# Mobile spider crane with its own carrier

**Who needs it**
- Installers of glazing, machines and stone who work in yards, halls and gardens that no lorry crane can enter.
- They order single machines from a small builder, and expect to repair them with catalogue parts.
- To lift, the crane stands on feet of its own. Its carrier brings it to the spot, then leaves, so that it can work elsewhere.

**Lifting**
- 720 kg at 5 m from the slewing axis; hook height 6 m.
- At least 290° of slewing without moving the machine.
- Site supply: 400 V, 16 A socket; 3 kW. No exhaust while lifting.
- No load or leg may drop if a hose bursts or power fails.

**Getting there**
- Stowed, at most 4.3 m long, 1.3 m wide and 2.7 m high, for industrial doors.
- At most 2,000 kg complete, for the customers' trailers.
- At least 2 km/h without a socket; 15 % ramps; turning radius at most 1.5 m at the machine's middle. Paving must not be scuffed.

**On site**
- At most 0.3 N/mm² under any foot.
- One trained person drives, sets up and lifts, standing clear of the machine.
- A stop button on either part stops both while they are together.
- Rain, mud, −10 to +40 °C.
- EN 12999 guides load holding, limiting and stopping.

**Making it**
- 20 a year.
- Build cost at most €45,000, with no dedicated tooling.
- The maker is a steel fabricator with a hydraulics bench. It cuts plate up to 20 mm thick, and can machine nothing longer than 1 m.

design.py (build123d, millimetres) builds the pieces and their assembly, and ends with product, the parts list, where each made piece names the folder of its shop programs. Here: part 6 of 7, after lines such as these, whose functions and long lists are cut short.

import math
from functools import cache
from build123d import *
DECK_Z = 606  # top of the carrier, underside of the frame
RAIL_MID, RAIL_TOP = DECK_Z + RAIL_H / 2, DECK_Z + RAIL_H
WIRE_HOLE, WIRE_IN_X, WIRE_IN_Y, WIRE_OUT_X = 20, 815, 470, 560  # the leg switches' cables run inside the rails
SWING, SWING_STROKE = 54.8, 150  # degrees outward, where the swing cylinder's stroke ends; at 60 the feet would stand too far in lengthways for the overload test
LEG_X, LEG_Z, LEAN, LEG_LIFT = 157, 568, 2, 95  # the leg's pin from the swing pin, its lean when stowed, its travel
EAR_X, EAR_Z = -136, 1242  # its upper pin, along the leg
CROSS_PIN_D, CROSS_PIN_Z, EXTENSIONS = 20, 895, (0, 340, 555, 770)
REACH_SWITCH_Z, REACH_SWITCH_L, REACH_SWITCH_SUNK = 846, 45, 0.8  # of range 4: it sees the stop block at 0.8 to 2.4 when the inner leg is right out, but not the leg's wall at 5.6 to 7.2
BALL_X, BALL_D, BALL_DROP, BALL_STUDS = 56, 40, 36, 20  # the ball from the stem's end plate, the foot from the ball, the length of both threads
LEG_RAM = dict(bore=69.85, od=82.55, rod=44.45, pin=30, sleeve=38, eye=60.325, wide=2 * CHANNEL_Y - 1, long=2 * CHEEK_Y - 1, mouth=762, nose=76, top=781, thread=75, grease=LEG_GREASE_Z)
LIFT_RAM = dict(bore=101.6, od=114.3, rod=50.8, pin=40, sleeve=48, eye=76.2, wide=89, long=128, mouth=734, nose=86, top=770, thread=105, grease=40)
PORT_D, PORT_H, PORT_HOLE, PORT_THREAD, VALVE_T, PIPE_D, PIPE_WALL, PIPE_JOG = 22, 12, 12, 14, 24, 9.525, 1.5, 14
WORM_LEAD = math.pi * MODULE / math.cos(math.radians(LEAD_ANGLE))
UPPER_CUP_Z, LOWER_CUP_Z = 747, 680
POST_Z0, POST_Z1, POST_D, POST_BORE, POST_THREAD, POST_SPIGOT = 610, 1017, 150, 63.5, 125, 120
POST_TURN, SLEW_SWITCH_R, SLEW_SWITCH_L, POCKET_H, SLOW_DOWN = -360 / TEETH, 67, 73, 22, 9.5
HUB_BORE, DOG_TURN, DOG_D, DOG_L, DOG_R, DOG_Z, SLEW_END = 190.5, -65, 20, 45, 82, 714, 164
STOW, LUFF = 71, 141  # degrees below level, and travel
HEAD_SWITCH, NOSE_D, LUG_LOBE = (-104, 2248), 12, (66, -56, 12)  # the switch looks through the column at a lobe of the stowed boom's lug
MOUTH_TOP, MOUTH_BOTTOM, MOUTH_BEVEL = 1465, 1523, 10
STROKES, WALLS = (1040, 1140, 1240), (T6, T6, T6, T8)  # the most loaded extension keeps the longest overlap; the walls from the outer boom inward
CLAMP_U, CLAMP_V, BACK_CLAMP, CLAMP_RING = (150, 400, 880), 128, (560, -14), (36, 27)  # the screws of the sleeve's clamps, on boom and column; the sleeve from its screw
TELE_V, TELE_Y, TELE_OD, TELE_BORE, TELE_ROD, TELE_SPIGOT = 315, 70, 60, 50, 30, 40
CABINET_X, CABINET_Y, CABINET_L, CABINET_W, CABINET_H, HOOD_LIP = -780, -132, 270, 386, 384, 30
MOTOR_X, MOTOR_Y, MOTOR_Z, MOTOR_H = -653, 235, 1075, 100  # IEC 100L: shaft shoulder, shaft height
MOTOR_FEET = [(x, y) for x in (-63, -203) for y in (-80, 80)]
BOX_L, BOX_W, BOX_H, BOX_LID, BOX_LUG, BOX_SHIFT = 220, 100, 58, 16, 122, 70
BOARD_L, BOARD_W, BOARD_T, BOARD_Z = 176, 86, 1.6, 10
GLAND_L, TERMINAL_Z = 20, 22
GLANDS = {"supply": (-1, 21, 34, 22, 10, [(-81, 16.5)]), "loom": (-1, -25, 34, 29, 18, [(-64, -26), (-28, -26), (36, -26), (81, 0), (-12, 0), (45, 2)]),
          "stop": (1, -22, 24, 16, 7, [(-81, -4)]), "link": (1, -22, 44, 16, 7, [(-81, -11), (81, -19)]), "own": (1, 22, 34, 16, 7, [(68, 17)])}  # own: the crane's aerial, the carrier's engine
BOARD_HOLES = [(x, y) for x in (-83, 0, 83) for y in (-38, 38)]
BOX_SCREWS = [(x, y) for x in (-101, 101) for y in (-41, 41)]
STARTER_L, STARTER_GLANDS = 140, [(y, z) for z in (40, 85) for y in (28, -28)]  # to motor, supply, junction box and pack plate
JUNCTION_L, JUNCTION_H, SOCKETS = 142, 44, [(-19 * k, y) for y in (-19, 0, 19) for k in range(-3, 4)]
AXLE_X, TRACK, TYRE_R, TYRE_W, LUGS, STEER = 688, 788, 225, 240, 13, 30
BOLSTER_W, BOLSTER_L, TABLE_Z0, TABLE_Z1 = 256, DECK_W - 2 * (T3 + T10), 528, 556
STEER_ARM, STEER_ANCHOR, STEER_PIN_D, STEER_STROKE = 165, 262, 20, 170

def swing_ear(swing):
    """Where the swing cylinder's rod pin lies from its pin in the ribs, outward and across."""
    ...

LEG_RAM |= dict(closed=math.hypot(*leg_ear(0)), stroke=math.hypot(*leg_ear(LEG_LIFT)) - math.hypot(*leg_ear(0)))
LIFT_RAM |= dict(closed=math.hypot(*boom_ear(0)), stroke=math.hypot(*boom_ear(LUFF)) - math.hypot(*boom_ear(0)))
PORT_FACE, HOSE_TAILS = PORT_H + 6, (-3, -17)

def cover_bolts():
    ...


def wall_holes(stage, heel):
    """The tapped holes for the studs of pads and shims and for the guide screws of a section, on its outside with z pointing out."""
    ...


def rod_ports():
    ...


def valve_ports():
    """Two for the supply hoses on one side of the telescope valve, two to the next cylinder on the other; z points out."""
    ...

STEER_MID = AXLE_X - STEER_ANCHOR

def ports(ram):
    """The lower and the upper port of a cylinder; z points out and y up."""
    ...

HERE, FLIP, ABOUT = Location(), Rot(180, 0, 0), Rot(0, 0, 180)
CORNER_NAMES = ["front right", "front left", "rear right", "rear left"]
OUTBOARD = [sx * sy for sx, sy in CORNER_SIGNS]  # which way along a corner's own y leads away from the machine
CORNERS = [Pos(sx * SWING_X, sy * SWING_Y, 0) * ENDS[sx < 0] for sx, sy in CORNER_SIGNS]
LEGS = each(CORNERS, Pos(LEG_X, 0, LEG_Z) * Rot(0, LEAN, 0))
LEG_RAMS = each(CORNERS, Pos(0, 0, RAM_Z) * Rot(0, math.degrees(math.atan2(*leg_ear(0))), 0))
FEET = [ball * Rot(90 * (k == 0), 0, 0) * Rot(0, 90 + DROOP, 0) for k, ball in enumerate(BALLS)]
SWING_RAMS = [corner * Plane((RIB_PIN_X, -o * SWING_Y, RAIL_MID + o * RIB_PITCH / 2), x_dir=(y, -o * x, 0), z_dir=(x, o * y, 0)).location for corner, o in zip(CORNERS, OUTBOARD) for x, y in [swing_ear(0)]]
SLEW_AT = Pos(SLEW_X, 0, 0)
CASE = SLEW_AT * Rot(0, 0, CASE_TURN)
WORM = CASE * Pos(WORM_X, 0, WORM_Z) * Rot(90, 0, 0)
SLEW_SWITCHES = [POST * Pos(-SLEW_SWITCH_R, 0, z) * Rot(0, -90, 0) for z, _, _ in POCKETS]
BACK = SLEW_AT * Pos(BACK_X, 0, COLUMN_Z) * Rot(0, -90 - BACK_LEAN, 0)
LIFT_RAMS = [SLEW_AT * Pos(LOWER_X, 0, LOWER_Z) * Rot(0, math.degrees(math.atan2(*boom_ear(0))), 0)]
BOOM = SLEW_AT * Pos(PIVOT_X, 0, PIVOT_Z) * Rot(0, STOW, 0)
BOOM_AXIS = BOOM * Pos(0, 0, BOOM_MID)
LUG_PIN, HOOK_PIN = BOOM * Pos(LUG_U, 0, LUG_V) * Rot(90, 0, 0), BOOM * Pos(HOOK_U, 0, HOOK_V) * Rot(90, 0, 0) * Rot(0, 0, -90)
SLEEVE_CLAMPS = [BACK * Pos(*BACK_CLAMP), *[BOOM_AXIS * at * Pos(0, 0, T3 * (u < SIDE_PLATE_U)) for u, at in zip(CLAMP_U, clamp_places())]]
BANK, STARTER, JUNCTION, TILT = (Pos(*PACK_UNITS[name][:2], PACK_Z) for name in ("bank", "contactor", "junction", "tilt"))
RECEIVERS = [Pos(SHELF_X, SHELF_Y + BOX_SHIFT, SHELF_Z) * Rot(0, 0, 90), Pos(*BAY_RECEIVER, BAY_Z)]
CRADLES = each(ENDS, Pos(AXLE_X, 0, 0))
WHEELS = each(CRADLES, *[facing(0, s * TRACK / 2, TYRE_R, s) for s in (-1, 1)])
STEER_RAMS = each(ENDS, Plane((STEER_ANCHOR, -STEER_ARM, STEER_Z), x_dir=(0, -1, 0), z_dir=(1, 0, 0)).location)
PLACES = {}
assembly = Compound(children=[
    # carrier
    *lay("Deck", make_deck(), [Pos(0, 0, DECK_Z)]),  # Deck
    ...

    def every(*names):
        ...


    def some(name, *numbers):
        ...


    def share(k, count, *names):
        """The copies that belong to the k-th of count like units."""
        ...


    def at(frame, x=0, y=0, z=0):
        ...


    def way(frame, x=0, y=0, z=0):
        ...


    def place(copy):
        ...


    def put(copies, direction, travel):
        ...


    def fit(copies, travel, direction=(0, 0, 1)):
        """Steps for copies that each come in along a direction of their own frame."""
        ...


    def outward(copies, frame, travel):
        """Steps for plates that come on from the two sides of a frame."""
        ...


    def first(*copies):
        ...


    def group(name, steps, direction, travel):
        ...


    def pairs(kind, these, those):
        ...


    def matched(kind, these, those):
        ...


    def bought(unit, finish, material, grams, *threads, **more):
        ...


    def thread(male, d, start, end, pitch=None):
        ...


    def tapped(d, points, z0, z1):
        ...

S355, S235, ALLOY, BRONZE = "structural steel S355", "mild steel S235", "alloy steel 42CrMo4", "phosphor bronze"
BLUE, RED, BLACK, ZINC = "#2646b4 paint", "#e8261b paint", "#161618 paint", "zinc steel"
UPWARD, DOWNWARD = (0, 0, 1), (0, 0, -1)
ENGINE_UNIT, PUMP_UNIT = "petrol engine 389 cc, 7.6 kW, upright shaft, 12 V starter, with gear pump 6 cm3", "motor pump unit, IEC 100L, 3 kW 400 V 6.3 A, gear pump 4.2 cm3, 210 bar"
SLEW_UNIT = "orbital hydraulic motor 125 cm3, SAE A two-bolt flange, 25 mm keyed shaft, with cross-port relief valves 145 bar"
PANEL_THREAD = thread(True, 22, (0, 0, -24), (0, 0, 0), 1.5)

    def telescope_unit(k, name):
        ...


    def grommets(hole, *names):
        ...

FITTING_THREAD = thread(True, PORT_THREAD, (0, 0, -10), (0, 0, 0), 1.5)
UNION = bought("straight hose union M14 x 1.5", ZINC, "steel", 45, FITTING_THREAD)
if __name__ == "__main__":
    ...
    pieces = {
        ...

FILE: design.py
        **dict.fromkeys(("Extension switch", "Leg foot switch", "Pin switch"), bought("inductive position switch 12 V, M12 x 1 barrel, flush, range 4, IP67", "chrome", "brass", 30, thread(True, NOSE_D, (0, 0, 0), (0, 0, REACH_SWITCH_L - 8), 1))),
        "Slew switch": bought("inductive position switch 12 V, M12 x 1 barrel, range 4, IP67", "chrome", "brass", 45, thread(True, NOSE_D, (0, 0, 0), (0, 0, SLEW_SWITCH_L - 8), 1)),
        "Leg switch": bought("inductive position switch 12 V, M18 nose, range 8, IP67, on its riser", "#5a74b4 plastic", "PA6", 130), "Boom switch": bought("inductive position switch 12 V, M12 nose, range 4, IP67", "#5a74b4 plastic", "PA6", 90),
        "Ball socket": bought("axial ball joint 40, M20 and M16", ZINC, "steel", 950, thread(True, 20, (0, 0, -BALL_X - BALL_STUDS), (0, 0, -BALL_X))),
        "Ball stud": bought("axial ball joint 40, M20 and M16", ZINC, "steel", 340, thread(True, 16, (0, 0, BALL_DROP), (0, 0, BALL_DROP + BALL_STUDS))),
        "Sole": bought("rubber outrigger pad 255 x 22, with a moulded-in steel washer and sleeve at each screw", "black rubber", "rubber NR", 1250),
        "Slew motor": bought(SLEW_UNIT, BLACK, "cast iron", 5600), "Slew motor shaft": bought(SLEW_UNIT, "steel", "steel", 560),
        "Slew seal": bought("rotary shaft seal 150 x 180 x 15, type A, nbr", "black rubber", "rubber NBR", 110),
        "Dust ring": bought("V-ring seal 150", "#c4c7cc rubber", "rubber NBR", 70),
        "Bearing shield": bought("sheet steel sealing ring for bearing 32026", ZINC, "steel", 140),
        "Slew key": bought("parallel key DIN6885 A 20 x 12 x 63, steel C45", "bright steel", "steel C45", 110),
        "Post nut": bought("slotted lock nut KM25, M125 x 2, self-locking", "steel", "steel", 1190, thread(False, POST_THREAD, (0, 0, 0), (0, 0, 21), 2)),
        "Barrel nut": bought("slotted lock nut KM8, M40 x 1.5, self-locking", ZINC, "steel", 85, thread(False, TELE_SPIGOT, (0, 0, 0), (0, 0, 9), 1.5)),
        "Lamp base": bought("LED beacon 12 V 2 W, green, with wall bracket", "black plastic", "PA6", 90), "Lamp lens": bought("LED beacon 12 V 2 W, green, with wall bracket", "#12a04a plastic", "PC", 40),
        **telescope_unit(0, "First"), **telescope_unit(1, "Second"), **telescope_unit(2, "Third"),
        "Telescope valve": bought("double counterbalance valve, 350 bar", BLACK, "steel", 1400, *[thread(False, PORT_THREAD, at(port), at(port, z=-12), 1.5) for port in valve_ports()]),
        "Long elbow": bought("long adjustable hose elbow M14 x 1.5", ZINC, "steel", 150, FITTING_THREAD), "Short elbow": bought("adjustable hose elbow M14 x 1.5", ZINC, "steel", 110, FITTING_THREAD),
        "Hose union": UNION, "Rod union": UNION,
        "Rod port block": bought("banjo block for a 20 mm rod stub, two ports M14 x 1.5, with its seals", ZINC, "steel", 520, *[thread(False, PORT_THREAD, at(port), at(port, z=-12), 1.5) for port in rod_ports()]),
        "Hook": bought("swivel hook with latch, grade 10, 4 t", BLACK, "steel", 1500),
        "Filler": bought("filler breather with strainer", "chrome", "steel", 260), "Suction filter": bought("tank-top suction filter with level switch, G3/4", "#e8e6d8 plastic", "PA6", 600),
        "Return filter": bought("tank-top return filter 10 micron, G1/2", "aluminium", "aluminium", 1100), "Sight glass": bought("oil level gauge 76", "#9a2030 plastic", "PA6", 60),
        "Sight glass bolt": bought("hollow bolt M10 x 34 of the oil level gauge, with its seals", ZINC, "steel", 26, thread(True, 10, (0, 0, -34), (0, 0, -20))),
        "Drain plug": bought("screw plug DIN908 M14x1.5, steel, hexagon socket 6", ZINC, S235, 18, thread(True, PORT_THREAD, (0, 0, -12), (0, 0, -2.25), 1.5)),
        "Drain seal": bought("flat sealing ring DIN 7603 14 x 18 x 1.5, copper, for M14", "copper", "copper", 1.3),
        **grommets(60, "Grommet", "Deck grommet"), **grommets(WIRE_HOLE, "Rail grommet"), **grommets(54, "Arch grommet"), **grommets(110, "Large bulkhead grommet"), **grommets(80, "Small bulkhead grommet"),
        "Slot edging": bought("rubber grommet strip for 2 mm sheet", "black rubber", "rubber EPDM", 22),
        "Earth lug": bought("tinned cable lug M6 for 2.5 mm2", "tin-plated steel", "copper", 1.5), "Ground lug": bought("tinned cable lug M6 for 16 mm2", "tin-plated steel", "copper", 5),
        "Stop collar": bought("emergency stop button 22 mm, twist release, 2 NC", "yellow plastic", "PA6", 42, PANEL_THREAD),
        "Stop button": bought("emergency stop button 22 mm, twist release, 2 NC", "red plastic", "PA6", 14),
        "Aerial": bought("whip aerial 433 MHz, panel mount", "black plastic", "PA6", 40, PANEL_THREAD), "Test point": bought("bulkhead pressure test coupling M22 x 1.5", ZINC, "steel", 210, PANEL_THREAD),
        "Pump motor": bought(PUMP_UNIT, BLACK, "aluminium", 25500, *tapped(10, MOTOR_FEET, -MOTOR_H, 16 - MOTOR_H)),
        "Motor cowl": bought(PUMP_UNIT, "#b01c2e paint", "steel", 660), "Mains inlet": bought("surface appliance inlet CEE 400 V 16 A, 5 pole, IP44, with 10 A 30 mA residual current breaker", "grey plastic", "PA6", 380),
        "Valve bank": bought("proportional valve bank, 7 sections, 12 V 2 A, with manual overrides and relief valve 210 bar", "#303236 paint", "cast iron", 16000),
        "Power supply": bought("potted power supply 230 V to 12 V 20 A, IP67", "aluminium", "aluminium", 1300),
        "Contactor": bought("enclosed motor starter 400 V 9 A, IP65, with main switch and overload relay, coil 12 V", "grey plastic", "PA6", 1100),
        "Junction box": bought("logic junction box 12 V with four AND gates, IP67, 21 M12 sockets", "black plastic", "PA6", 480), "Tilt switch": bought("two-axis tilt switch 12 V, opens at 3 degrees, IP67", "black plastic", "PA6", 110),
        "Barrel guide sleeve": bought("flanged steel spacer sleeve for M6, 8.8 x 19, flange 15", ZINC, "steel", 6),
        "Boom angle switch": bought("single-axis tilt switch 12 V, shuts above level, IP67", "black plastic", "PA6", 110),
        "Dump valve": bought("dump and selector valve block 12 V, normally open", "aluminium", "aluminium", 4600),
        "Receiver box": bought("enclosure 220 x 100 x 74, IP65, with glands", "#e6b80e plastic", "PC", 330, *tapped(3, BOARD_HOLES, BOARD_Z, BOARD_Z - 7), *tapped(4, BOX_SCREWS, BOX_H, BOX_H - 12)),
        "Receiver lid": bought("enclosure lid 220 x 100, with gasket", "#e6b80e plastic", "PC", 130),
    }

    # ------------------------------------------------------------ cylinders
    def ram_lists(p, k, count, frame):
        """The barrel's copies, the rod's copies, the joins and the steps of one cylinder."""
        def the(*names):
            return share(k, count, *[f"{p} {name}" for name in names])

        up, down, side = way(frame, z=1), way(frame, z=-1), way(frame, x=-1)
        barrel = the("cylinder tube", "cylinder base", "base sleeve", "gland", "gland O-ring", "rod seal", "rod guide ring", "wiper", "port boss", "holding valve", "banjo", "banjo bolt", "pipe")
        rod = the("piston rod", "rod eye", "eye bush", "piston", "piston nut", "piston O-ring", "guide ring", "piston seal")
        joins = [*matched("weld", the("cylinder base", "cylinder tube"), the("port boss")), *pairs("weld", the("cylinder base"), the("cylinder tube")), *pairs("weld", the("piston rod"), the("rod eye")),
                 *pairs("press", the("base sleeve"), the("cylinder base")), *pairs("press", the("eye bush"), the("rod eye")),
                 *pairs("crimp", the("pipe"), the("holding valve", "banjo")),  # by cutting rings
                 *pairs("snap", the("guide ring", "piston O-ring"), the("piston")), *pairs("snap", the("rod seal", "rod guide ring"), the("gland"))]
        gland = [*first(*the("gland")), *put(the("rod seal"), down, 90), *put(the("rod guide ring"), down, 70), *put(the("wiper"), up, 30), *put(the("gland O-ring"), down, 40)]
        piston = [*first(*the("piston")), *put(the("piston O-ring"), up, 30), *put(the("piston seal"), up, 30), *put(the("guide ring"), down, 30)]
        inside = [*first(*the("piston rod")), *put(the("rod eye"), up, 30), *fit(the("eye bush"), 50), *group(f"{p} gland {k + 1}", gland, down, 760),
                  *group(f"{p} piston {k + 1}", piston, down, 70), *put(the("piston nut"), down, 30)]
        piping = [*first(*the("pipe")), *put(the("holding valve"), down, 30), *put(the("banjo"), up, 30)]
        steps = [*first(*the("cylinder tube")), *put(the("cylinder base"), down, 20), *put(the("port boss"), side, 20), *fit(the("base sleeve"), 130),
                 *group(f"{p} rod {k + 1}", inside, up, 740), *group(f"{p} piping {k + 1}", piping, side, 20), *put(the("banjo bolt"), side, 40)]
        return barrel, rod, joins, steps

    bodies, joins, joints, loops, stops, drives = {"carrier": []}, [], [], [], [], []

    def hinge(name, on, moves, frame, axis, **more):
        joints.append({"name": name, "type": "hinge", "on": on, "moves": moves, "at": at(frame), "axis": way(frame, *axis), **more})

    def slide(name, on, moves, frame, axis, travel, **more):
        joints.append({"name": name, "type": "slide", "on": on, "moves": moves, "at": at(frame), "axis": way(frame, *axis), "range": travel, **more})

    # ------------------------------------------------------------ carrier
    # "brake" on a cylinder is its holding valve or closed spool, and on the slew its self-locking worm; only the axles have true brakes
    joins += [*pairs("weld", every("Deck"), every("Deck end", "Spine", "Bolster", "Bulkhead", "Dock peg")), *pairs("weld", every("Spine"), every("Bolster")),
              *pairs("weld", every("Bulkhead"), every("Engine deck", "Engine guard")), *pairs("weld", every("Engine guard"), every("Guard floor")), ["Stop panel-1", "Engine guard-1", "weld"]]
    joins += [*matched("snap", every("Steering circlip", "Swing circlip", "Leg circlip", "Swing cylinder circlip"), every("Steering pin", "Swing pin", "Leg pin", "Swing cylinder pin")),
              *matched("snap", every("Column circlip", "Lug circlip", "Hook circlip"), [pin for pin in every("Column pin", "Lug pin", "Hook pin") for _ in range(2)])]
    carrier_steps = [*first("Deck-1"), *put(every("Dock peg"), UPWARD, 10), *put(every("Bolster"), DOWNWARD, 60), *put(every("Spine"), DOWNWARD, 60), *put(every("Deck end"), DOWNWARD, 40), *put(every("Dock block"), DOWNWARD, 90),
                     *put(every("Bulkhead"), DOWNWARD, 90), *put(every("Engine deck"), DOWNWARD, 30), *fit(every("Steering lug"), 40, (1, 0, 0)), *put(every("Steering gusset"), DOWNWARD, 160),
                     *outward(every("Engine guard"), HERE, 120),
                     *put(every("Guard floor"), DOWNWARD, 80), *put(every("Stop panel"), (0, -1, 0), 120),
                     *fit(every("Large bulkhead grommet", "Small bulkhead grommet", "Deck grommet", "Ground lug"), 20), *fit(every("Ground screw"), 20)]
    for k, end in enumerate(("front", "rear")):
        def the(*names):
            return share(k, 2, *names)

        cradle, ram = CRADLES[k], STEER_RAMS[k]
        bodies[f"{end} axle"] = the("Turntable inner ring", "Cradle top", "Cradle drum", "Cradle plate", "Cradle side", "Cradle arch", "Cradle web", "Axle seat", "Cradle screw", "Axle", "Axle bolt")
        bodies[f"{end} axle"] += [the("Steering pin")[1], the("Steering circlip")[1]] + every("Isolator", "Isolator nut", "Fuse holder", "Fuse holder nut", "Arch grommet") * (k == 0)
        bodies[f"{end} steering barrel"], bodies[f"{end} steering rod"] = the("Steering barrel", "Steering bypass", "Steering banjo bolt"), the("Steering rod")
        joins += [*pairs("weld", the("Dock block"), the("Bolster")), *pairs("weld", the("Steering lug"), the("Bulkhead")), *pairs("weld", the("Cradle drum", "Cradle side"), the("Cradle top", "Cradle plate")),
                  *pairs("weld", the("Steering gusset"), the("Steering lug", "Bulkhead", "Bolster") + every("Deck")),
                  *pairs("weld", the("Cradle arch"), the("Cradle plate", "Axle seat", "Cradle web")), *matched("weld", the("Cradle web"), the("Axle seat")), *pairs("weld", the("Cradle web"), the("Cradle plate"))]
        hinge(f"{end} steering", "carrier", f"{end} axle", cradle * Pos(0, 0, TABLE_Z0 + 14), (0, 0, 1), range=[-STEER, STEER])
        hinge(f"{end} steering cylinder", "carrier", f"{end} steering barrel", ram, (0, -1, 0), range=[-5, 5])
        slide(f"{end} steering stroke", f"{end} steering barrel", f"{end} steering rod", ram, (0, 0, 1), [-STEER_STROKE / 2, STEER_STROKE / 2])
        loops.append({"between": [f"{end} steering rod", f"{end} axle"], "at": at(ram, z=STEER_MID), "axis": [0, 0, 1]})
        drives.append({"joint": f"{end} steering", "by": the("Steering barrel", "Steering rod"), "rated": 1100, "peak": 1900, "speed": 15})  # 100 and 180 bar on the rod side
        weldment = [*first(*the("Cradle plate")), *put(the("Cradle drum"), UPWARD, 20), *put(the("Cradle top"), UPWARD, 20), *put(the("Cradle arch"), DOWNWARD, 20),
                    *outward(the("Cradle web"), cradle, 30), *put(the("Axle seat"), DOWNWARD, 20), *outward(the("Cradle side"), cradle, 20)]
        if k == 0:
            weldment += [*fit(every("Isolator", "Fuse holder"), 40), *fit(every("Isolator nut", "Fuse holder nut"), 30), *fit(every("Arch grommet"), 20)]
        carrier_steps += [*put(the("Turntable outer ring", "Turntable inner ring"), DOWNWARD, 60), *fit(the("Turntable screw"), 70), *group(f"{end} cradle", weldment, DOWNWARD, 100),
                          *fit(the("Cradle screw"), 30), {"put": the("Steering barrel", "Steering rod"), "path": [way(ram, z=55), way(ram, x=340)]}, *fit(the("Steering pin")[:1], 85, (0, 0, -1)),
                          {"put": the("Steering pin")[1:], "path": [[0, 0, -85], way(cradle, y=STEER_ARM), [0, 0, -180]]}, *fit(the("Steering circlip"), 8), *fit(the("Steering bypass"), 20),
                          *fit(the("Steering banjo bolt"), 40), *put(the("Axle", "Half shaft"), DOWNWARD, 140), *fit(the("Axle bolt"), 40)]
    WHEEL_NAMES = ["front right wheel", "front left wheel", "rear left wheel", "rear right wheel"]
    for k, name in enumerate(WHEEL_NAMES):
        bodies[name] = share(k, 4, "Half shaft", "Rim", "Tyre", "Wheel bolt")
        hinge(name, name.split()[0] + " axle", name, Pos(WHEELS[k].position), (0, 1, 0))
        drives.append({"joint": name, "by": [f"Axle-{k // 2 + 1}", f"Half shaft-{k + 1}"], "rated": 300, "peak": 450, "speed": 160, "brake": True})  # half of its axle's one motor, through the differential
        carrier_steps += [*put(share(k, 4, "Rim", "Tyre"), way(WHEELS[k], z=1), 200), *fit(share(k, 4, "Wheel bolt"), 120)]

    def receiver(k):
        return [*first(*share(k, 2, "Receiver box")), *fit(share(k, 2, "Relay board"), 60), *fit(share(k, 2, "Board screw"), 60), *fit(share(k, 2, "Receiver lid"), 20), *fit(share(k, 2, "Receiver lid screw"), 30)]

    carrier_steps += [*fit(every("Travel valve block", "Oil cooler"), 20), *[{"put": share(k, 2, "Block screw"), "path": [[x, 0, 0], [0, -520, 0]]} for k, x in enumerate((80, -80))],
                      *fit(every("Bypass valve", "Brake pump", "Docking socket"), 30), *fit(every("Bypass screw", "Brake pump screw"), 80), {"put": every("Docking socket nut"), "path": [[0, 0, -158], [0, 420, 0]]},
                      *put(every("Crankcase", "Engine shroud", "Silencer", "Starter", "Fuel tank", "Travel pump"), UPWARD, 400),
                      *fit(every("Engine screw"), 100), *put(every("Carrier oil tank", "Battery"), UPWARD, 330), *group("carrier receiver", receiver(1), UPWARD, 330), *fit(every("Bay screw"), 330),
                      *put(["Stop collar-2", "Stop button-2"], (0, -1, 0), 60), *fit(["Panel nut-4"], 30)]

    # ------------------------------------------------------------ frame
    docking = [f"{corner} docking pin" for corner in CORNER_NAMES]
    for k, name in enumerate(docking):
        bodies[name] = [f"Docking pin-{k + 1}"]
        slide(name, "frame", name, PLACES["Docking pin"][k], (0, 0, 1), [0, 60], comes_out=True)
    # The legs lift the frame; from 175 on the carrier is free, and drives out from under it
    # Coming back, it parks within 17 across and 23 along; with its three bypass valves open and its brakes pumped off it rolls and steers freely, as guides and pegs draw it in
    slide("undock", "carrier", "frame", Pos(0, 0, DECK_Z), (0, 0, 1), [0, 260], lifts_off=True, comes_out=True, after=dict.fromkeys(docking, 36))
    joins += [*pairs("weld", every("Rail"), every("Crane beam", "Pack bearer")), *pairs("weld", every("Crane plate", "Crane rib"), every("Crane beam")),
              *pairs("weld", every("Crane rib"), every("Crane plate")), *matched("weld", every("End rib"), sorted(every("End member") * 3)),
              *matched("weld", every("Rail pad"), every("Rail")), *pairs("weld", some("Dock guide", 1, 2), ["Rail-2"]), *pairs("weld", some("Dock guide", 3, 4), ["Rail-1"])]
    frame_steps = [*first("Rail-1"), *put(every("Crane beam", "Pack bearer"), (0, 1, 0), 20), *put(["Rail-2"], (0, 1, 0), 20), *put(every("Crane plate"), UPWARD, 30), *put(every("Crane rib"), DOWNWARD, 150),
                   *put(every("Corner plate")[::2], DOWNWARD, 20), *put(every("End member"), UPWARD, 180), *put(every("Swing tube"), UPWARD, 210), *put(every("Corner plate")[1::2], UPWARD, 40),
                   *fit(every("Rail doubler", "End doubler", "Rail pad"), 20), *fit(every("End rib"), 20, (1, 0, 0)), *put(every("Dock lug", "Dock guide"), DOWNWARD, 20),
                   *fit(every("Swing bush"), 50), *fit(every("Grease nipple", "Rail grommet"), 20), *fit(every("Leg switch"), 40), *fit(every("Leg switch screw"), 80), *fit(every("Thrust washer"), 20),
                   *fit(every("Leg selector", "Docking plug"), 20), *fit(every("Selector screw", "Docking plug screw"), 20),
                   *[step for k in range(4) for step in put(share(k, 4, "Swing barrel", "Swing rod"), way(CORNERS[k], x=1), 70)],
                   *fit(every("Swing elbow"), 12), *fit(some("Swing cylinder pin", 1, 2), 160, (0, 0, -1)), *fit(some("Swing cylinder circlip", 1, 2), 8)]

    # ------------------------------------------------------------ legs
    leg_steps = []

    for k, name in enumerate(CORNER_NAMES):
        def the(*names):
            return share(k, 4, *names)

        corner, leg, ram, o = CORNERS[k], LEGS[k], LEG_RAMS[k], OUTBOARD[k]
        rail, member = [f"Rail-{k % 2 + 1}"], [f"End member-{k // 2 + 1}"]
        barrel, rod, ram_joins, ram_steps = ram_lists("Leg", k, 4, ram)
        pins, clips, nipples, rod_pin, rod_clip = the("Leg pin"), the("Leg circlip"), the("Leg pin nipple"), some("Swing cylinder pin", k + 3), some("Swing cylinder circlip", k + 3)
        cheeks, hinges, rings = the("Cheek", "Inner cheek"), the("Hinge plate", "Hinge key plate", "Throat plate"), the("Ear ring", "Ear key ring")[::-o]
        bodies |= {f"{name} bracket": cheeks + hinges + the("Cheek tie", "Clevis plate", "Clevis guard", "Hose clamp", "Hose clamp screw", "Swing pin", "Swing circlip") + pins[:2] + clips[:2] + nipples[:2] + rod_pin + rod_clip,
                   f"{name} leg": the("Leg channel", "Fish plate", "Bridge plate", "Pin plate", "Ear plate", "Leg boss", "Leg bush", "Stop screw", "Mouth glide", "Extension switch", "Extension switch nut", "Ear bridge", "Leg foot switch", "Foot switch nut", "Switch strap", "Pin switch", "Pin switch nut")
                   + rings + pins[2:] + clips[2:] + nipples[2:],
                   f"{name} inner leg": the("Inner leg", "Leg cap", "Foot stem", "Knee plate", "Stem end", "Leg loop", "Stop block", "Heel glide", "Ball socket"),
                   f"{name} foot": the("Ball stud", "Ball stud nut", "Foot plate", "Sole", "Sole screw", "Sole nut"),
                   f"{name} barrel": barrel, f"{name} rod": rod, f"{name} swing barrel": the("Swing barrel", "Swing elbow"), f"{name} swing rod": the("Swing rod"), f"{name} cross pin": the("Cross pin")}
        joins += [*ram_joins, *pairs("weld", the("Corner plate"), rail + member + the("Swing tube")), *pairs("weld", the("Rail doubler", "Dock lug") + member, rail),
                  *pairs("weld", the("End doubler"), member), *pairs("weld", the("Rail doubler", "End doubler"), the("Swing tube")),
                  *pairs("press", the("Swing bush"), the("Swing tube")), *pairs("weld", cheeks, hinges + the("Cheek tie")), *pairs("weld", the("Clevis plate"), the("Inner cheek", "Clevis guard")),
                  *pairs("weld", the("Leg channel"), the("Fish plate", "Bridge plate", "Pin plate", "Ear plate")), *pairs("weld", the("Leg boss"), the("Fish plate")),
                  *matched("weld", rings, the("Ear plate")), *pairs("weld", the("Switch strap"), [the("Pin plate")[o < 0]]), *pairs("weld", the("Ear bridge"), the("Ear plate")), *pairs("press", the("Leg bush"), the("Leg boss")),
                  *pairs("weld", the("Inner leg"), the("Leg cap", "Foot stem", "Knee plate", "Leg loop", "Stop block")), *pairs("weld", the("Foot stem"), the("Knee plate", "Stem end"))]
        hinge(f"{name} swing", "frame", f"{name} bracket", corner * Pos(0, 0, RAIL_MID), (0, 0, o), range=[0, SWING])
        hinge(f"{name} swing cylinder", "frame", f"{name} swing barrel", SWING_RAMS[k], (0, 1, 0), range=[0, 5])
        slide(f"{name} swing stroke", f"{name} swing barrel", f"{name} swing rod", SWING_RAMS[k], (0, 0, 1), [0, round(math.hypot(*swing_ear(SWING)) - math.hypot(*swing_ear(0)), 1)])
        loops.append({"between": [f"{name} swing rod", f"{name} bracket"], "at": at(SWING_RAMS[k], z=math.hypot(*swing_ear(0))), "axis": [0, 0, 1]})
        drives.append({"joint": f"{name} swing", "by": the("Swing barrel", "Swing rod"), "rated": 1300, "peak": 1390, "speed": 15, "brake": True})  # 130 and 140 bar on the rod side, 130 of lever
        hinge(f"{name} lift", f"{name} bracket", f"{name} leg", leg, (0, 1, 0), range=[0, LEG_LIFT], holds_by="load")  # held by the oil that the holding valve shuts in
        hinge(f"{name} cylinder", f"{name} bracket", f"{name} barrel", ram, (0, 1, 0), range=[0, 104])
        slide(f"{name} stroke", f"{name} barrel", f"{name} rod", ram, (0, 0, 1), [0, round(LEG_RAM["stroke"], 1)])
        slide(f"{name} cross pin", f"{name} leg", f"{name} cross pin", PLACES["Cross pin"][k], (0, 0, 1), [0, 106], comes_out=True)
        slide(f"{name} extension", f"{name} leg", f"{name} inner leg", leg, (0, 0, 1), [0, EXTENSIONS[-1]], after={f"{name} cross pin": 100}, holds_by=the("Cross pin", "Inner leg"))
        joints.append({"name": f"{name} foot", "type": "ball", "on": f"{name} inner leg", "moves": f"{name} foot", "at": at(FEET[k]), "axis": way(FEET[k], y=-1), "slack": True})
        loops.append({"between": [f"{name} rod", f"{name} leg"], "at": at(leg, EAR_X, 0, EAR_Z), "axis": way(leg, y=1)})
        stops += [{"joint": f"{name} extension", "at": 0, "between": the("Inner leg", "Leg boss")}, {"joint": f"{name} extension", "at": EXTENSIONS[-1], "between": the("Stop block", "Stop screw")[:2]}]
        stops.append({"joint": f"{name} swing", "at": SWING, "between": the("Swing barrel", "Swing rod")})
        stops += [{"joint": f"{name} lift", "at": angle, "between": the("Leg piston", end)} for angle, end in ((0, "Leg cylinder base"), (LEG_LIFT, "Leg gland"))]
        drives.append({"joint": f"{name} stroke", "by": the("Leg cylinder tube", "Leg piston"), "rated": 76000, "peak": 80000, "speed": 25, "brake": True})  # 200 and 210 bar; 26 kN m at the leg's pin
        out, up = way(corner, x=1), way(leg, z=1)
        inboard = way(corner, y=-o)
        bracket = [*first(cheeks[0]), *put(hinges, inboard, 20), *put(cheeks[1:], inboard, 20), *fit(the("Cheek tie"), 20, (0, 0, -1)), *put(the("Clevis plate"), inboard, 20), *fit(the("Clevis guard", "Hose clamp"), 20), *fit(the("Hose clamp screw"), 20)]
        outer = [*first(the("Leg channel")[0]), *outward(the("Fish plate", "Bridge plate", "Pin plate", "Ear plate"), leg, 20), *put(the("Leg channel")[1:], way(leg, x=-1), 180),
                 *outward(rings + the("Switch strap"), leg, 20), *fit(the("Ear bridge"), 90, (-1, 0, 0)), *fit(the("Leg boss"), 110), *fit(the("Leg bush"), 40)]
        foot = [*first(*the("Foot plate")), *fit(the("Sole"), 20, (0, 0, -1)), *fit(the("Sole screw"), 50), *fit(the("Sole nut"), 20)]
        inner = [*first(*the("Inner leg")), *fit(the("Leg cap"), 20), *fit(the("Foot stem"), 20, (1, 0, 0)), *outward(the("Knee plate"), leg, 20), *fit(the("Stem end"), 20),
                 *fit(the("Leg loop"), 20, (1, 0, 0)), *outward(the("Stop block"), leg, 20), *fit(the("Heel glide"), 14, (0, 0, -1)), *put(the("Ball socket", "Ball stud"), way(leg, x=1), 30),
                 *group(f"{name} foot", foot, way(FEET[k], z=1), 30), *fit(the("Ball stud nut"), 30)]
        leg_steps += [*group(f"{name} bracket", bracket, out, 170), *fit(the("Swing pin"), 350, (0, 0, -1)), *fit(the("Swing circlip"), 20), *fit(rod_pin, 160, (0, 0, -1)),
                      *fit(rod_clip, 8), *group(f"{name} leg", outer, out, 160), *group(f"{name} cylinder", ram_steps, way(corner, x=-1), 160),
                      *fit(pins, 130, (0, 0, -1)), *fit(clips, 12), *fit(nipples + the("Leg foot switch"), 12), *fit(the("Foot switch nut"), 38), *group(f"{name} inner leg", inner, up, 1400),
                      *fit(the("Stop screw", "Mouth glide", "Extension switch", "Pin switch"), 20), *fit(the("Extension switch nut", "Pin switch nut"), 45), *fit(the("Cross pin"), 110)]

    # ------------------------------------------------------------ crane
    def staged(stage, end):
        """Pads, their studs and the guide plugs at the heel of extension stage + 1, or at the mouth that it slides in."""
        plugs = [len(wall_holes(k + (end == "Heel"), end == "Heel")[1]) for k in range(3)]
        return every(f"Boom {end.lower()} pad", f"{end} pad")[2 * stage:2 * stage + 2], share(stage, 3, f"{end} stud"), every(f"{end} plug")[sum(plugs[:stage]):sum(plugs[:stage + 1])]

    barrel, rod, ram_joins, ram_steps = ram_lists("Lift", 0, 1, LIFT_RAMS[0])
    bodies |= {"worm": every("Worm", "Worm bearing cone", "Slew motor shaft"), "lift barrel": barrel, "lift rod": rod, "hook": every("Hook"),
               "column": every("Post", "Post bearing cone", "Worm wheel", "Slew key", "Slew stop pin", "Dust ring", "Bearing shield", "Post nut", "Column foot", "Column gusset", "Column side", "Column liner", "Column back", "Column web",
                               "Column ring", "Column key ring", "Switch plate", "Boom switch", "Boom switch screw", "Lamp base", "Lamp lens", "Lamp screw", "Column pin", "Column circlip", "Column pin nipple")
               + ["Sleeve clamp-1", "Sleeve clamp screw-1"],
               "boom": every("Near boom half", "Far boom half", "Boom heel", "Boom lug", "Lug ring", "Lug key ring", "Pivot tube", "Pivot bush", "Mouth doubler", "Boom nipple", "Anchor", "Anchor gusset",
                             "Boom side plate", "Anchor cheek", "Anchor cheek plug", "Boom angle switch", "Angle switch screw", "Lug pin", "Lug circlip", "Rod spacer", "Anchor screw", "First telescope rod") + every("Sleeve clamp")[1:] + every("Sleeve clamp screw")[1:],
               "first extension": every("First extension", "First saddle", "First collar", "First telescope barrel", "Telescope valve", "Long elbow", "Short elbow", "Hose union", "Telescope banjo bolt")
               + every("Second telescope barrel", "Barrel yoke") + some("Barrel nut", 1, 2) + share(0, 2, "Barrel guide sleeve", "Barrel guide screw") + every("Seat washer")[:4] + every("Ball washer")[:4],
               "second extension": every("Second extension", "Second saddle", "Second collar", "Second telescope rod", "Rod port block", "Rod nut", "Rod union", "Third telescope barrel", "Barrel shoe")
               + ["Barrel nut-3"] + share(1, 2, "Barrel guide sleeve", "Barrel guide screw") + every("Seat washer")[4:] + every("Ball washer")[4:],
               "third extension": every("Third extension", "Third saddle", "Head plate", "Hook pin", "Hook circlip", "Third telescope rod", "Rod screw")}
    sections, along = ["boom", "first extension", "second extension", "third extension"], way(BOOM, x=1)
    hinge("slew", "frame", "column", SLEW_AT * Pos(0, 0, UPPER_CUP_Z), (0, 0, 1), range=[-SLEW_END, SLEW_END], after={"boom lift": LUFF - 10})  # the slew switches slow it and stop it just before
    hinge("worm", "frame", "worm", WORM, (0, 0, 1))
    hinge("boom lift", "column", "boom", BOOM, (0, -1, 0), range=[0, LUFF], holds_by="load")  # held by the oil behind the counterbalance valve
    hinge("lift cylinder", "column", "lift barrel", LIFT_RAMS[0], (0, 1, 0), range=[0, 13])
    slide("lift stroke", "lift barrel", "lift rod", LIFT_RAMS[0], (0, 0, 1), [0, round(LIFT_RAM["stroke"], 1)])
    hinge("hook", "third extension", "hook", HOOK_PIN, (0, 0, -1), slack=True)
    loops.append({"between": ["lift rod", "boom"], "at": at(LUG_PIN), "axis": [0, 1, 0]})
    drives += [{"joint": "slew", "by": every("Slew motor", "Slew motor shaft"), "rated": 3000, "peak": 4100, "speed": 6.5, "brake": True},  # 180 and 245 N m, 38 to 1, 44 % through the worm
               # 720 kg at full reach takes 138 kN at most, wherever the hook is above the floor; the load limiter is set to that
               {"joint": "lift stroke", "by": every("Lift cylinder tube", "Lift piston"), "rated": 162000, "peak": 170000, "speed": 11.5, "brake": True}]  # 200 and 210 bar; 53 kN m at the boom's pin
    stops += [{"joint": "boom lift", "at": angle, "between": every("Lift piston", end)} for angle, end in ((0, "Lift cylinder base"), (LUFF, "Lift gland"))]
    stops += [{"joint": "slew", "at": s * SLEW_END, "between": every("Slew stop pin", "Slew stop")} for s in (-1, 1)]
    nested, rams = [], [every(f"{name} telescope barrel", f"{name} telescope rod") for name in ("First", "Second", "Third")]
    over = way(BOOM, z=1)

    def hung(k):
        """A telescope cylinder goes into its saddle from behind, with a pair of washers on its neck; the other pair and the nut follow from the front."""
        (seat, front_seat), (ball, front_ball), travel = share(k, 3, "Seat washer"), share(k, 3, "Ball washer"), (70, 200, 110)[k]
        return [{"group": f"telescope cylinder {k + 1}", "steps": [*first(*rams[k]), *put([ball], along, travel), *put([seat], along, travel)]},
                {"put": [f"@telescope cylinder {k + 1}"], "path": [way(BOOM, x=-travel), way(BOOM, z=120)]},
                *put([front_seat], along, travel), *put([front_ball], along, travel), *put([f"Barrel nut-{k + 1}"], along, travel)]

    guided = [step for k, guide in ((1, "Barrel shoe"), (0, "Barrel yoke"))
              for step in (*fit(every(guide), 60 + 40 * k, (0, 0, -1)), *fit(share(k, 2, "Barrel guide sleeve"), 30), *fit(share(k, 2, "Barrel guide screw"), 40))]
    for stage in (2, 1, 0):
        name, tube = f"telescope {stage + 1}", sections[stage + 1].capitalize()
        (heel_pads, heel_studs, heel_plugs), (pads, studs, plugs) = staged(stage, "Heel"), staged(stage, "Mouth")
        bodies[sections[stage + 1]] += heel_pads + heel_studs + heel_plugs
        shims = share(stage, 3, "Pad shim")
        bodies[sections[stage]] += pads + shims + studs + plugs
        unit, carried = list(rams[stage]), ((0, 1), (2,), ())[stage]
        slide(name, sections[stage], sections[stage + 1], BOOM_AXIS * Pos(MOUTH_TOP, 0, 0), (1, 0, 0), [0, STROKES[stage]], after={"boom lift": STOW})
        stops += [{"joint": name, "at": end, "between": unit} for end in (0, STROKES[stage])]
        # run out with 720 kg, the greased pads drag with 19 kN at most; the cylinders pull 26
        drives.append({"joint": name, "by": unit, "rated": 39000, "peak": 41000, "speed": 50, "brake": True})  # the three share one valve section, and the easiest runs first
        saddle, below = f"{tube.split()[0]} saddle", every("Head plate" if stage == 2 else f"{tube.split()[0]} collar")
        joins += [*pairs("weld", every(saddle) + below, every(tube)), *pairs("weld", every(saddle)[:1], below if stage == 2 else every(saddle)[1:])]
        steps = [*first(f"{tube}-1"), *[step for plate in every(saddle) for step in put([plate], over, 70)], *(outward(below, BOOM, 20) if stage == 2 else put(below, way(BOOM, z=-1), 50)),
                 *[step for k in carried for step in hung(k)], *nested, *guided * (stage == 0), *fit(heel_studs, 20), *fit(heel_pads, 30), *fit(heel_plugs, 20, (0, 0, -1))]
        nested = [*put(shims, along, 300), *put(pads, along, 300), *fit(studs, 20), *group(sections[stage + 1], steps, along, 1600)]
        # the outer boom's top plugs lie under the cylinders, and are set with the boom run out
        under_rams = plugs[:2] * (stage == 0)
        nested += [*[{"put": [plug], "path": [way(BOOM, z=12.7), [0, side * 110, 0]]} for plug, side in zip(under_rams, (-1, 1))], *fit(plugs[len(under_rams):], 14)]
    halves = every("Near boom half", "Far boom half")
    joins += [*ram_joins, [*halves, "weld"], *pairs("weld", halves, every("Boom heel", "Anchor", "Mouth doubler")), *matched("weld", halves, every("Boom lug")),
              *matched("weld", halves, every("Anchor gusset")), *pairs("weld", every("Anchor"), every("Anchor gusset", "Anchor cheek")), *matched("weld", halves + halves[:1], every("Boom side plate", "Anchor cheek")),
              *matched("weld", every("Lug ring", "Lug key ring"), every("Boom lug")), *pairs("weld", every("Pivot tube"), every("Boom lug")), *pairs("press", every("Pivot bush"), every("Pivot tube")),
              *pairs("weld", every("Column foot"), every("Post", "Column gusset", "Column side", "Column liner", "Column back", "Column web")), *pairs("weld", every("Post"), every("Column gusset")),
              *matched("weld", every("Column liner"), every("Column side")), *pairs("weld", every("Column liner"), every("Column web")),
              *pairs("weld", every("Column side"), every("Column back", "Column web")), *matched("weld", every("Column ring", "Column key ring"), sorted(every("Column side") * 2)), ["Switch plate-1", "Column side-1", "weld"],
              *pairs("press", every("Post bearing cup", "Case dowel"), every("Slew hub")), *pairs("press", every("Post bearing cone", "Worm wheel", "Slew stop pin", "Dust ring"), every("Post")), ["Slew seal-1", "Slew cover-1", "press"],
              *pairs("press", every("Worm bearing cup"), every("Worm case")), *pairs("press", every("Worm bearing cone"), every("Worm")), *pairs("press", every("Slew key"), every("Post"))]
    column = [*first("Column foot-1"), *put(every("Post"), DOWNWARD, 20), *put(every("Column gusset"), DOWNWARD, 480), *put(["Column side-1"], UPWARD, 20), *put(every("Column back", "Column web"), (0, 1, 0), 180),
              *put(["Column side-2"], (0, 1, 0), 40), *put(every("Column liner"), (1, 0, 0), 110), *fit(every("Column ring", "Column key ring", "Switch plate"), 20), *put(every("Dust ring"), DOWNWARD, 330),
              *group("slew cover", [*first("Slew cover-1"), *fit(every("Slew seal"), 30)], DOWNWARD, 320), *fit(every("Slew key"), 20), *put(every("Worm wheel"), DOWNWARD, 260),
              *put(["Post bearing cone-1"], DOWNWARD, 190), *fit(every("Slew stop pin"), 40)]
    worm = [*first("Worm-1"), *fit(["Worm bearing cone-2"], 30, (0, 0, -1))]
    # The wheel goes down with the column into the empty case; the worm is then screwed into its throat from the end
    housing = [*first("Slew hub-1"), *put(every("Slew stop"), UPWARD, 120), *fit(every("Slew stop screw"), 45), *fit(every("Post bearing cup"), 60), *fit(every("Case dowel"), 20),
               *put(every("Worm case"), UPWARD, 20), *fit(every("Case screw"), 110), *group("column", column, UPWARD, 290),
               *put(["Post bearing cone-2"], DOWNWARD, 90), *put(every("Bearing shield"), DOWNWARD, 40), *put(every("Post nut"), DOWNWARD, 40),
               {"group": "worm", "steps": worm}, {"put": ["@worm"], "from": way(WORM, z=-1), "travel": 240, "at": at(WORM), "lead": round(WORM_LEAD, 4)},
               *fit(["Worm bearing cone-1"], 40, (0, 0, -1)), *fit(every("Worm bearing cup"), 40, (0, 0, -1)), *fit(every("Worm shim"), 10, (0, 0, -1)),
               *fit(every("Worm cap", "Motor flange"), 20), *fit(every("Worm cap screw", "Motor flange screw", "Slew grease nipple"), 35),
               *put(every("Slew motor", "Slew motor shaft"), way(WORM, z=1), 60), *fit(every("Slew motor screw"), 180),
               *[{"put": [screw], "path": [[0, 0, 35], way(CASE, *xy)]} for screw, xy in zip(every("Cover screw"), cover_bolts())]]
    boom = [*first(halves[0]), *put(halves[1:], (0, 1, 0), 20), *put(every("Boom heel"), way(BOOM, x=-1), 20), *put(every("Boom lug"), way(BOOM, z=-1), 20), *fit(every("Lug ring", "Lug key ring"), 20), *fit(every("Pivot tube"), 140),
            *put(every("Mouth doubler"), way(BOOM, z=-1), 90), *put(every("Anchor"), way(BOOM, z=1), 20), *put(every("Anchor gusset"), way(BOOM, z=1), 80), *fit(every("Pivot bush"), 50),
            *outward(every("Boom side plate", "Anchor cheek"), BOOM, 30), *fit(every("Boom nipple", "Anchor cheek plug"), 20), *nested]
    valve = [*first("Telescope valve-1"), *fit(every("Short elbow", "Hose union"), 12), *fit(every("Long elbow"), 12)]
    boom += [*put(every("Rod spacer"), over, 60), *fit(every("Anchor screw"), 140), *fit(every("Rod screw"), 50), *fit(every("Rod port block"), 90), *fit(every("Rod nut"), 30), *fit(every("Rod union"), 12),
             *group("telescope valve", valve, (0, -1, 0), 20), *fit(every("Telescope banjo bolt"), 40), *put(every("Hook"), DOWNWARD, 80), *fit(every("Hook pin"), 110), *fit(every("Hook circlip"), 12)]
    crane = [*housing, *group("lift cylinder", ram_steps, (1, 0, 0), 200), *fit(["Column pin-2"], 190), *group("boom", boom, over, 200), *fit(["Column pin-1", "Lug pin-1"], 190),
             *fit(every("Column circlip", "Lug circlip"), 12), *fit(every("Boom switch"), 30), *fit(every("Boom switch screw"), 40), *put(every("Lamp base", "Lamp lens"), way(BACK, z=1), 20), *fit(every("Lamp screw"), 20),
             *fit(every("Column pin nipple", "Sleeve clamp", "Boom angle switch"), 20), *fit(every("Sleeve clamp screw", "Angle switch screw"), 40)]

    # ------------------------------------------------------------ power pack
    joins += [*pairs("weld", every("Tank shell", "Tank back"), every("Tank end", "Tank lid")), ["Tank shell-1", "Tank back-1", "weld"], *pairs("weld", every("Tank lid"), every("Tank end")),
              *pairs("weld", every("Drain boss", "Sight glass nut"), every("Tank shell")), *matched("press", every("Tank nut", "Hood nut"), sorted(every("Tank end") * 4) + sorted(every("Cabinet side") * 6)),
              *pairs("press", every("Shelf nut"), every("Receiver shelf")), ["Earth stud-1", "Cabinet hood-1", "press"],
              ["Motor cowl-1", "Pump motor-1", "press"]]  # the cowl comes on the motor, held by screws of its own
    foot_screws, unit_screws = every("Foot screw"), every("Unit screw")

    def with_nuts(sheet, nuts, direction, travel):
        """Each of two folded ends comes on with its clinch nuts pressed in."""
        return [step for k, copy in enumerate(every(sheet)) for step in group(f"{sheet.lower()} {k + 1}", [*first(copy), *fit(share(k, 2, nuts), 6)], way(place(copy), *direction), travel)]

    tank = [*first("Tank shell-1"), *fit(every("Drain boss", "Sight glass nut"), 20), *put(every("Tank back"), UPWARD, 20), *with_nuts("Tank end", "Tank nut", (1, 0, 0), 50), *fit(every("Tank lid"), 20),
            *fit(every("Drain seal"), 20), *fit(every("Drain plug"), 20), *fit(every("Sight glass"), 20), *fit(every("Sight glass bolt"), 40), *fit(every("Tank panel"), 30, (0, -1, 0)),
            *fit(every("Tank screw"), 20), *fit(every("Filler", "Suction filter", "Return filter"), 290), *fit(every("Lid screw"), 80)]
    motor = [*first("Motor stand-1"), *put(every("Pump motor", "Motor cowl"), UPWARD, 20), *fit(every("Motor screw"), 30)]
    hood = [*first("Cabinet hood-1"), *fit(every("Earth stud"), 20, (0, 0, -1)), *fit(["Earth lug-2"], 20), *fit(every("Earth nut"), 20),
            *put(["Stop collar-1", "Stop button-1"], UPWARD, 30), *fit(every("Aerial"), 30), *fit(some("Panel nut", 1, 2), 30)]
    front = [*first("Cabinet front-1"), *fit(every("Grommet"), 20), *fit(every("Test point"), 30), *fit(["Panel nut-3"], 30)]
    pack = [*first("Pack plate-1"), *put(every("Valve bank", "Power supply", "Contactor", "Junction box", "Tilt switch", "Dump valve", "Mains inlet"), UPWARD, 20), *fit(unit_screws[4:], 150), *fit(["Earth lug-1"], 20), *fit(every("Earth screw"), 20),
            *with_nuts("Cabinet side", "Hood nut", UPWARD, 20), *fit(foot_screws[4:8], 20), *fit(every("Slot edging"), 8),
            *group("cabinet front", front, (0, -1, 0), 40), *put(every("Cabinet back"), (0, 1, 0), 20), *fit(every("Wall screw"), 15), *group("cabinet hood", hood, UPWARD, 40), *fit(every("Hood screw"), 15),
            *group("pump motor", motor, UPWARD, 20), *fit(unit_screws[:4], 20), *group("tank", tank, UPWARD, 450), *fit(foot_screws[:4], 20),
            *group("shelf", [*first("Receiver shelf-1"), *fit(every("Shelf nut"), 10)], UPWARD, 20), *fit(foot_screws[8:], 20), *group("crane receiver", receiver(0), UPWARD, 20), *fit(every("Shelf screw"), 20)]
    frame_steps += [*group("crane", crane, UPWARD, 200), *fit(every("Hub washer"), 150), *fit(every("Hub bolt"), 150),
                    *[{"put": [f"{name}-{k + 1}"], "path": [way(switch, z=out), [0, 0, -150]]} for k, switch in enumerate(SLEW_SWITCHES) for name, out in (("Slew switch", 50), ("Slew switch nut", 30))], {"group": "power pack", "steps": pack},
                    {"put": ["@power pack"], "path": [[0, 0, 11], [-110, 0, 0], [0, 0, 300]]}, *fit(every("Pack plate screw"), 20), *leg_steps]

    def copies_in(steps):
        return [copy for step in steps for copy in (copies_in(step["steps"]) if "group" in step else step["put"]) if copy[0] != "@"]

    moving = {copy for body in bodies.values() for copy in body}
    bodies["frame"] = [copy for copy in copies_in(frame_steps) if copy not in moving]
    bodies["carrier"] = [copy for copy in copies_in(carrier_steps) if copy not in moving]

    # ------------------------------------------------------------ hoses and wiring
    def via(body, frame, *points):
        """Points of a run; one with six numbers also gives the way that the run takes there."""
        return [[body, at(frame, *p[:3]), *([way(frame, *p[3:])] if p[3:] else [])] for p in points]

    def fixed(*points):
        return via("frame", HERE, *points)

    def under(*points):
        return via("carrier", HERE, *points)

    def beside(route, *shift):
        return [[body, [round(a + b, 3) for a, b in zip(point, shift)], *heading] for body, point, *heading in route]

    def run(d, *stretches, finish="black rubber"):
        return {"d": d, "finish": finish, "through": [point for stretch in stretches for point in stretch]}

    HOSE, WIRE, SLEEVE, EARTH_LEAD = 12, 7, 46, "#8fb41e plastic"
    SLOT_X, free_sockets = CABINET_X + CABINET_L / 2, iter(SOCKETS)

    def from_bank(section, side):
        return via("frame", BANK, (20 * side, 26 * section - 78, 132, 0, 0, 1))

    def out_of_cabinet(section, side, y, z):
        """From a port of the valve bank through the slot that faces the tank."""
        return from_bank(section, side) + fixed((-745 + 10 * side, (y + 26 * section - 268) / 2, 985 - 8 * side), (-690, y, z + 62), (SLOT_X, y, z, 1, 0, -0.2))

    def from_socket():
        """Up from the junction box's next free socket."""
        return via("frame", JUNCTION, (*next(free_sockets), JUNCTION_H + 14, 0, 0, 1))

    def from_junction(y, z):
        """From a socket of its own to the slot that faces the tank."""
        start = from_socket()
        x0, y0, _ = start[0][1]
        return start + fixed(((3 * x0 - 690) / 4, (3 * y0 + y) / 4, 892), (-686, y, z / 2 + 458), (SLOT_X, y, z, 1, 0, -0.3))

    def from_gland(k, name):
        """Out of a gland of the crane's receiver (0) or the carrier's (1)."""
        end, y, z = GLANDS[name][:3]
        return via(("frame", "carrier")[k], RECEIVERS[k], (end * (BOX_L / 2 + GLAND_L), y, z, end, 0, 0))

    def from_starter(k):
        return via("frame", STARTER, (-STARTER_L / 2 - 16, *STARTER_GLANDS[k], -1, 0, 0))

    def back(route):
        return [[body, point, *[[-v + 0 for v in h] for h in heading]] for body, point, *heading in route[::-1]]

    def clamped(k):
        return via("boom" if k else "column", SLEEVE_CLAMPS[k], (0, *CLAMP_RING, -1 if k else 1, 0, 0))

    def to_valve(body, ram, size, k):
        """Down into hose k of a cylinder's holding valve."""
        return via(body, ram * ports(size)[0] * Pos(0, 0, PORT_FACE), (HOSE_TAILS[k], 126, VALVE_T / 2, 0, -1, 0))

    # Clamps hold the sleeve to column and boom. Before the first, a free loop of 1.1 m winds round the post as it slews; beyond the last, one of 1.1 m rolls out with the first extension
    near_sleeve = fixed((-848, -322, 1111, 0, -1, 0), (-826, -412, 1076), (-766, -452, 1000), (-654, -462, 880), (-529, -462, 822), (-321, -458, 802), (-148, -455, 796))
    up_to_column = fixed((SLOT_X, -88, 848, 1, 0, 0), (-480, -50, 832), (-330, 10, 830), (-228, 120, 850), (-185, 235, 960), (-205, 310, 1110), (-300, 330, 1235), (-385, 280, 1290))
    up_to_column += fixed((-355, 190, 1308)) + via("column", HERE, (-235, 110, 1322), (-135, 44, 1375))
    up_the_column = via("column", HERE, (-96, 26, 1515)) + clamped(0) + via("column", HERE, (-102, 12, 1760), (-108, -52, 1950), (-100, -100, 2080), (-134, -110, 2180), (-156, -112, 2265), (-112, -118, 2345), (-32, -118, 2374))
    down_the_boom = via("boom", BOOM, (40, -112, 76)) + clamped(1) + clamped(2) + via("boom", BOOM, (640, -98, 84)) + clamped(3) + via("boom", BOOM, (1040, -110, 112), (1140, -124, 215, 0, 0, 1))
    down_the_boom += via("first extension", BOOM, (1048, -135, 320), (934, -135, 318), (834, -135, 304))
    cables = [run(SLEEVE, near_sleeve), run(SLEEVE, up_to_column, up_the_column, down_the_boom)]
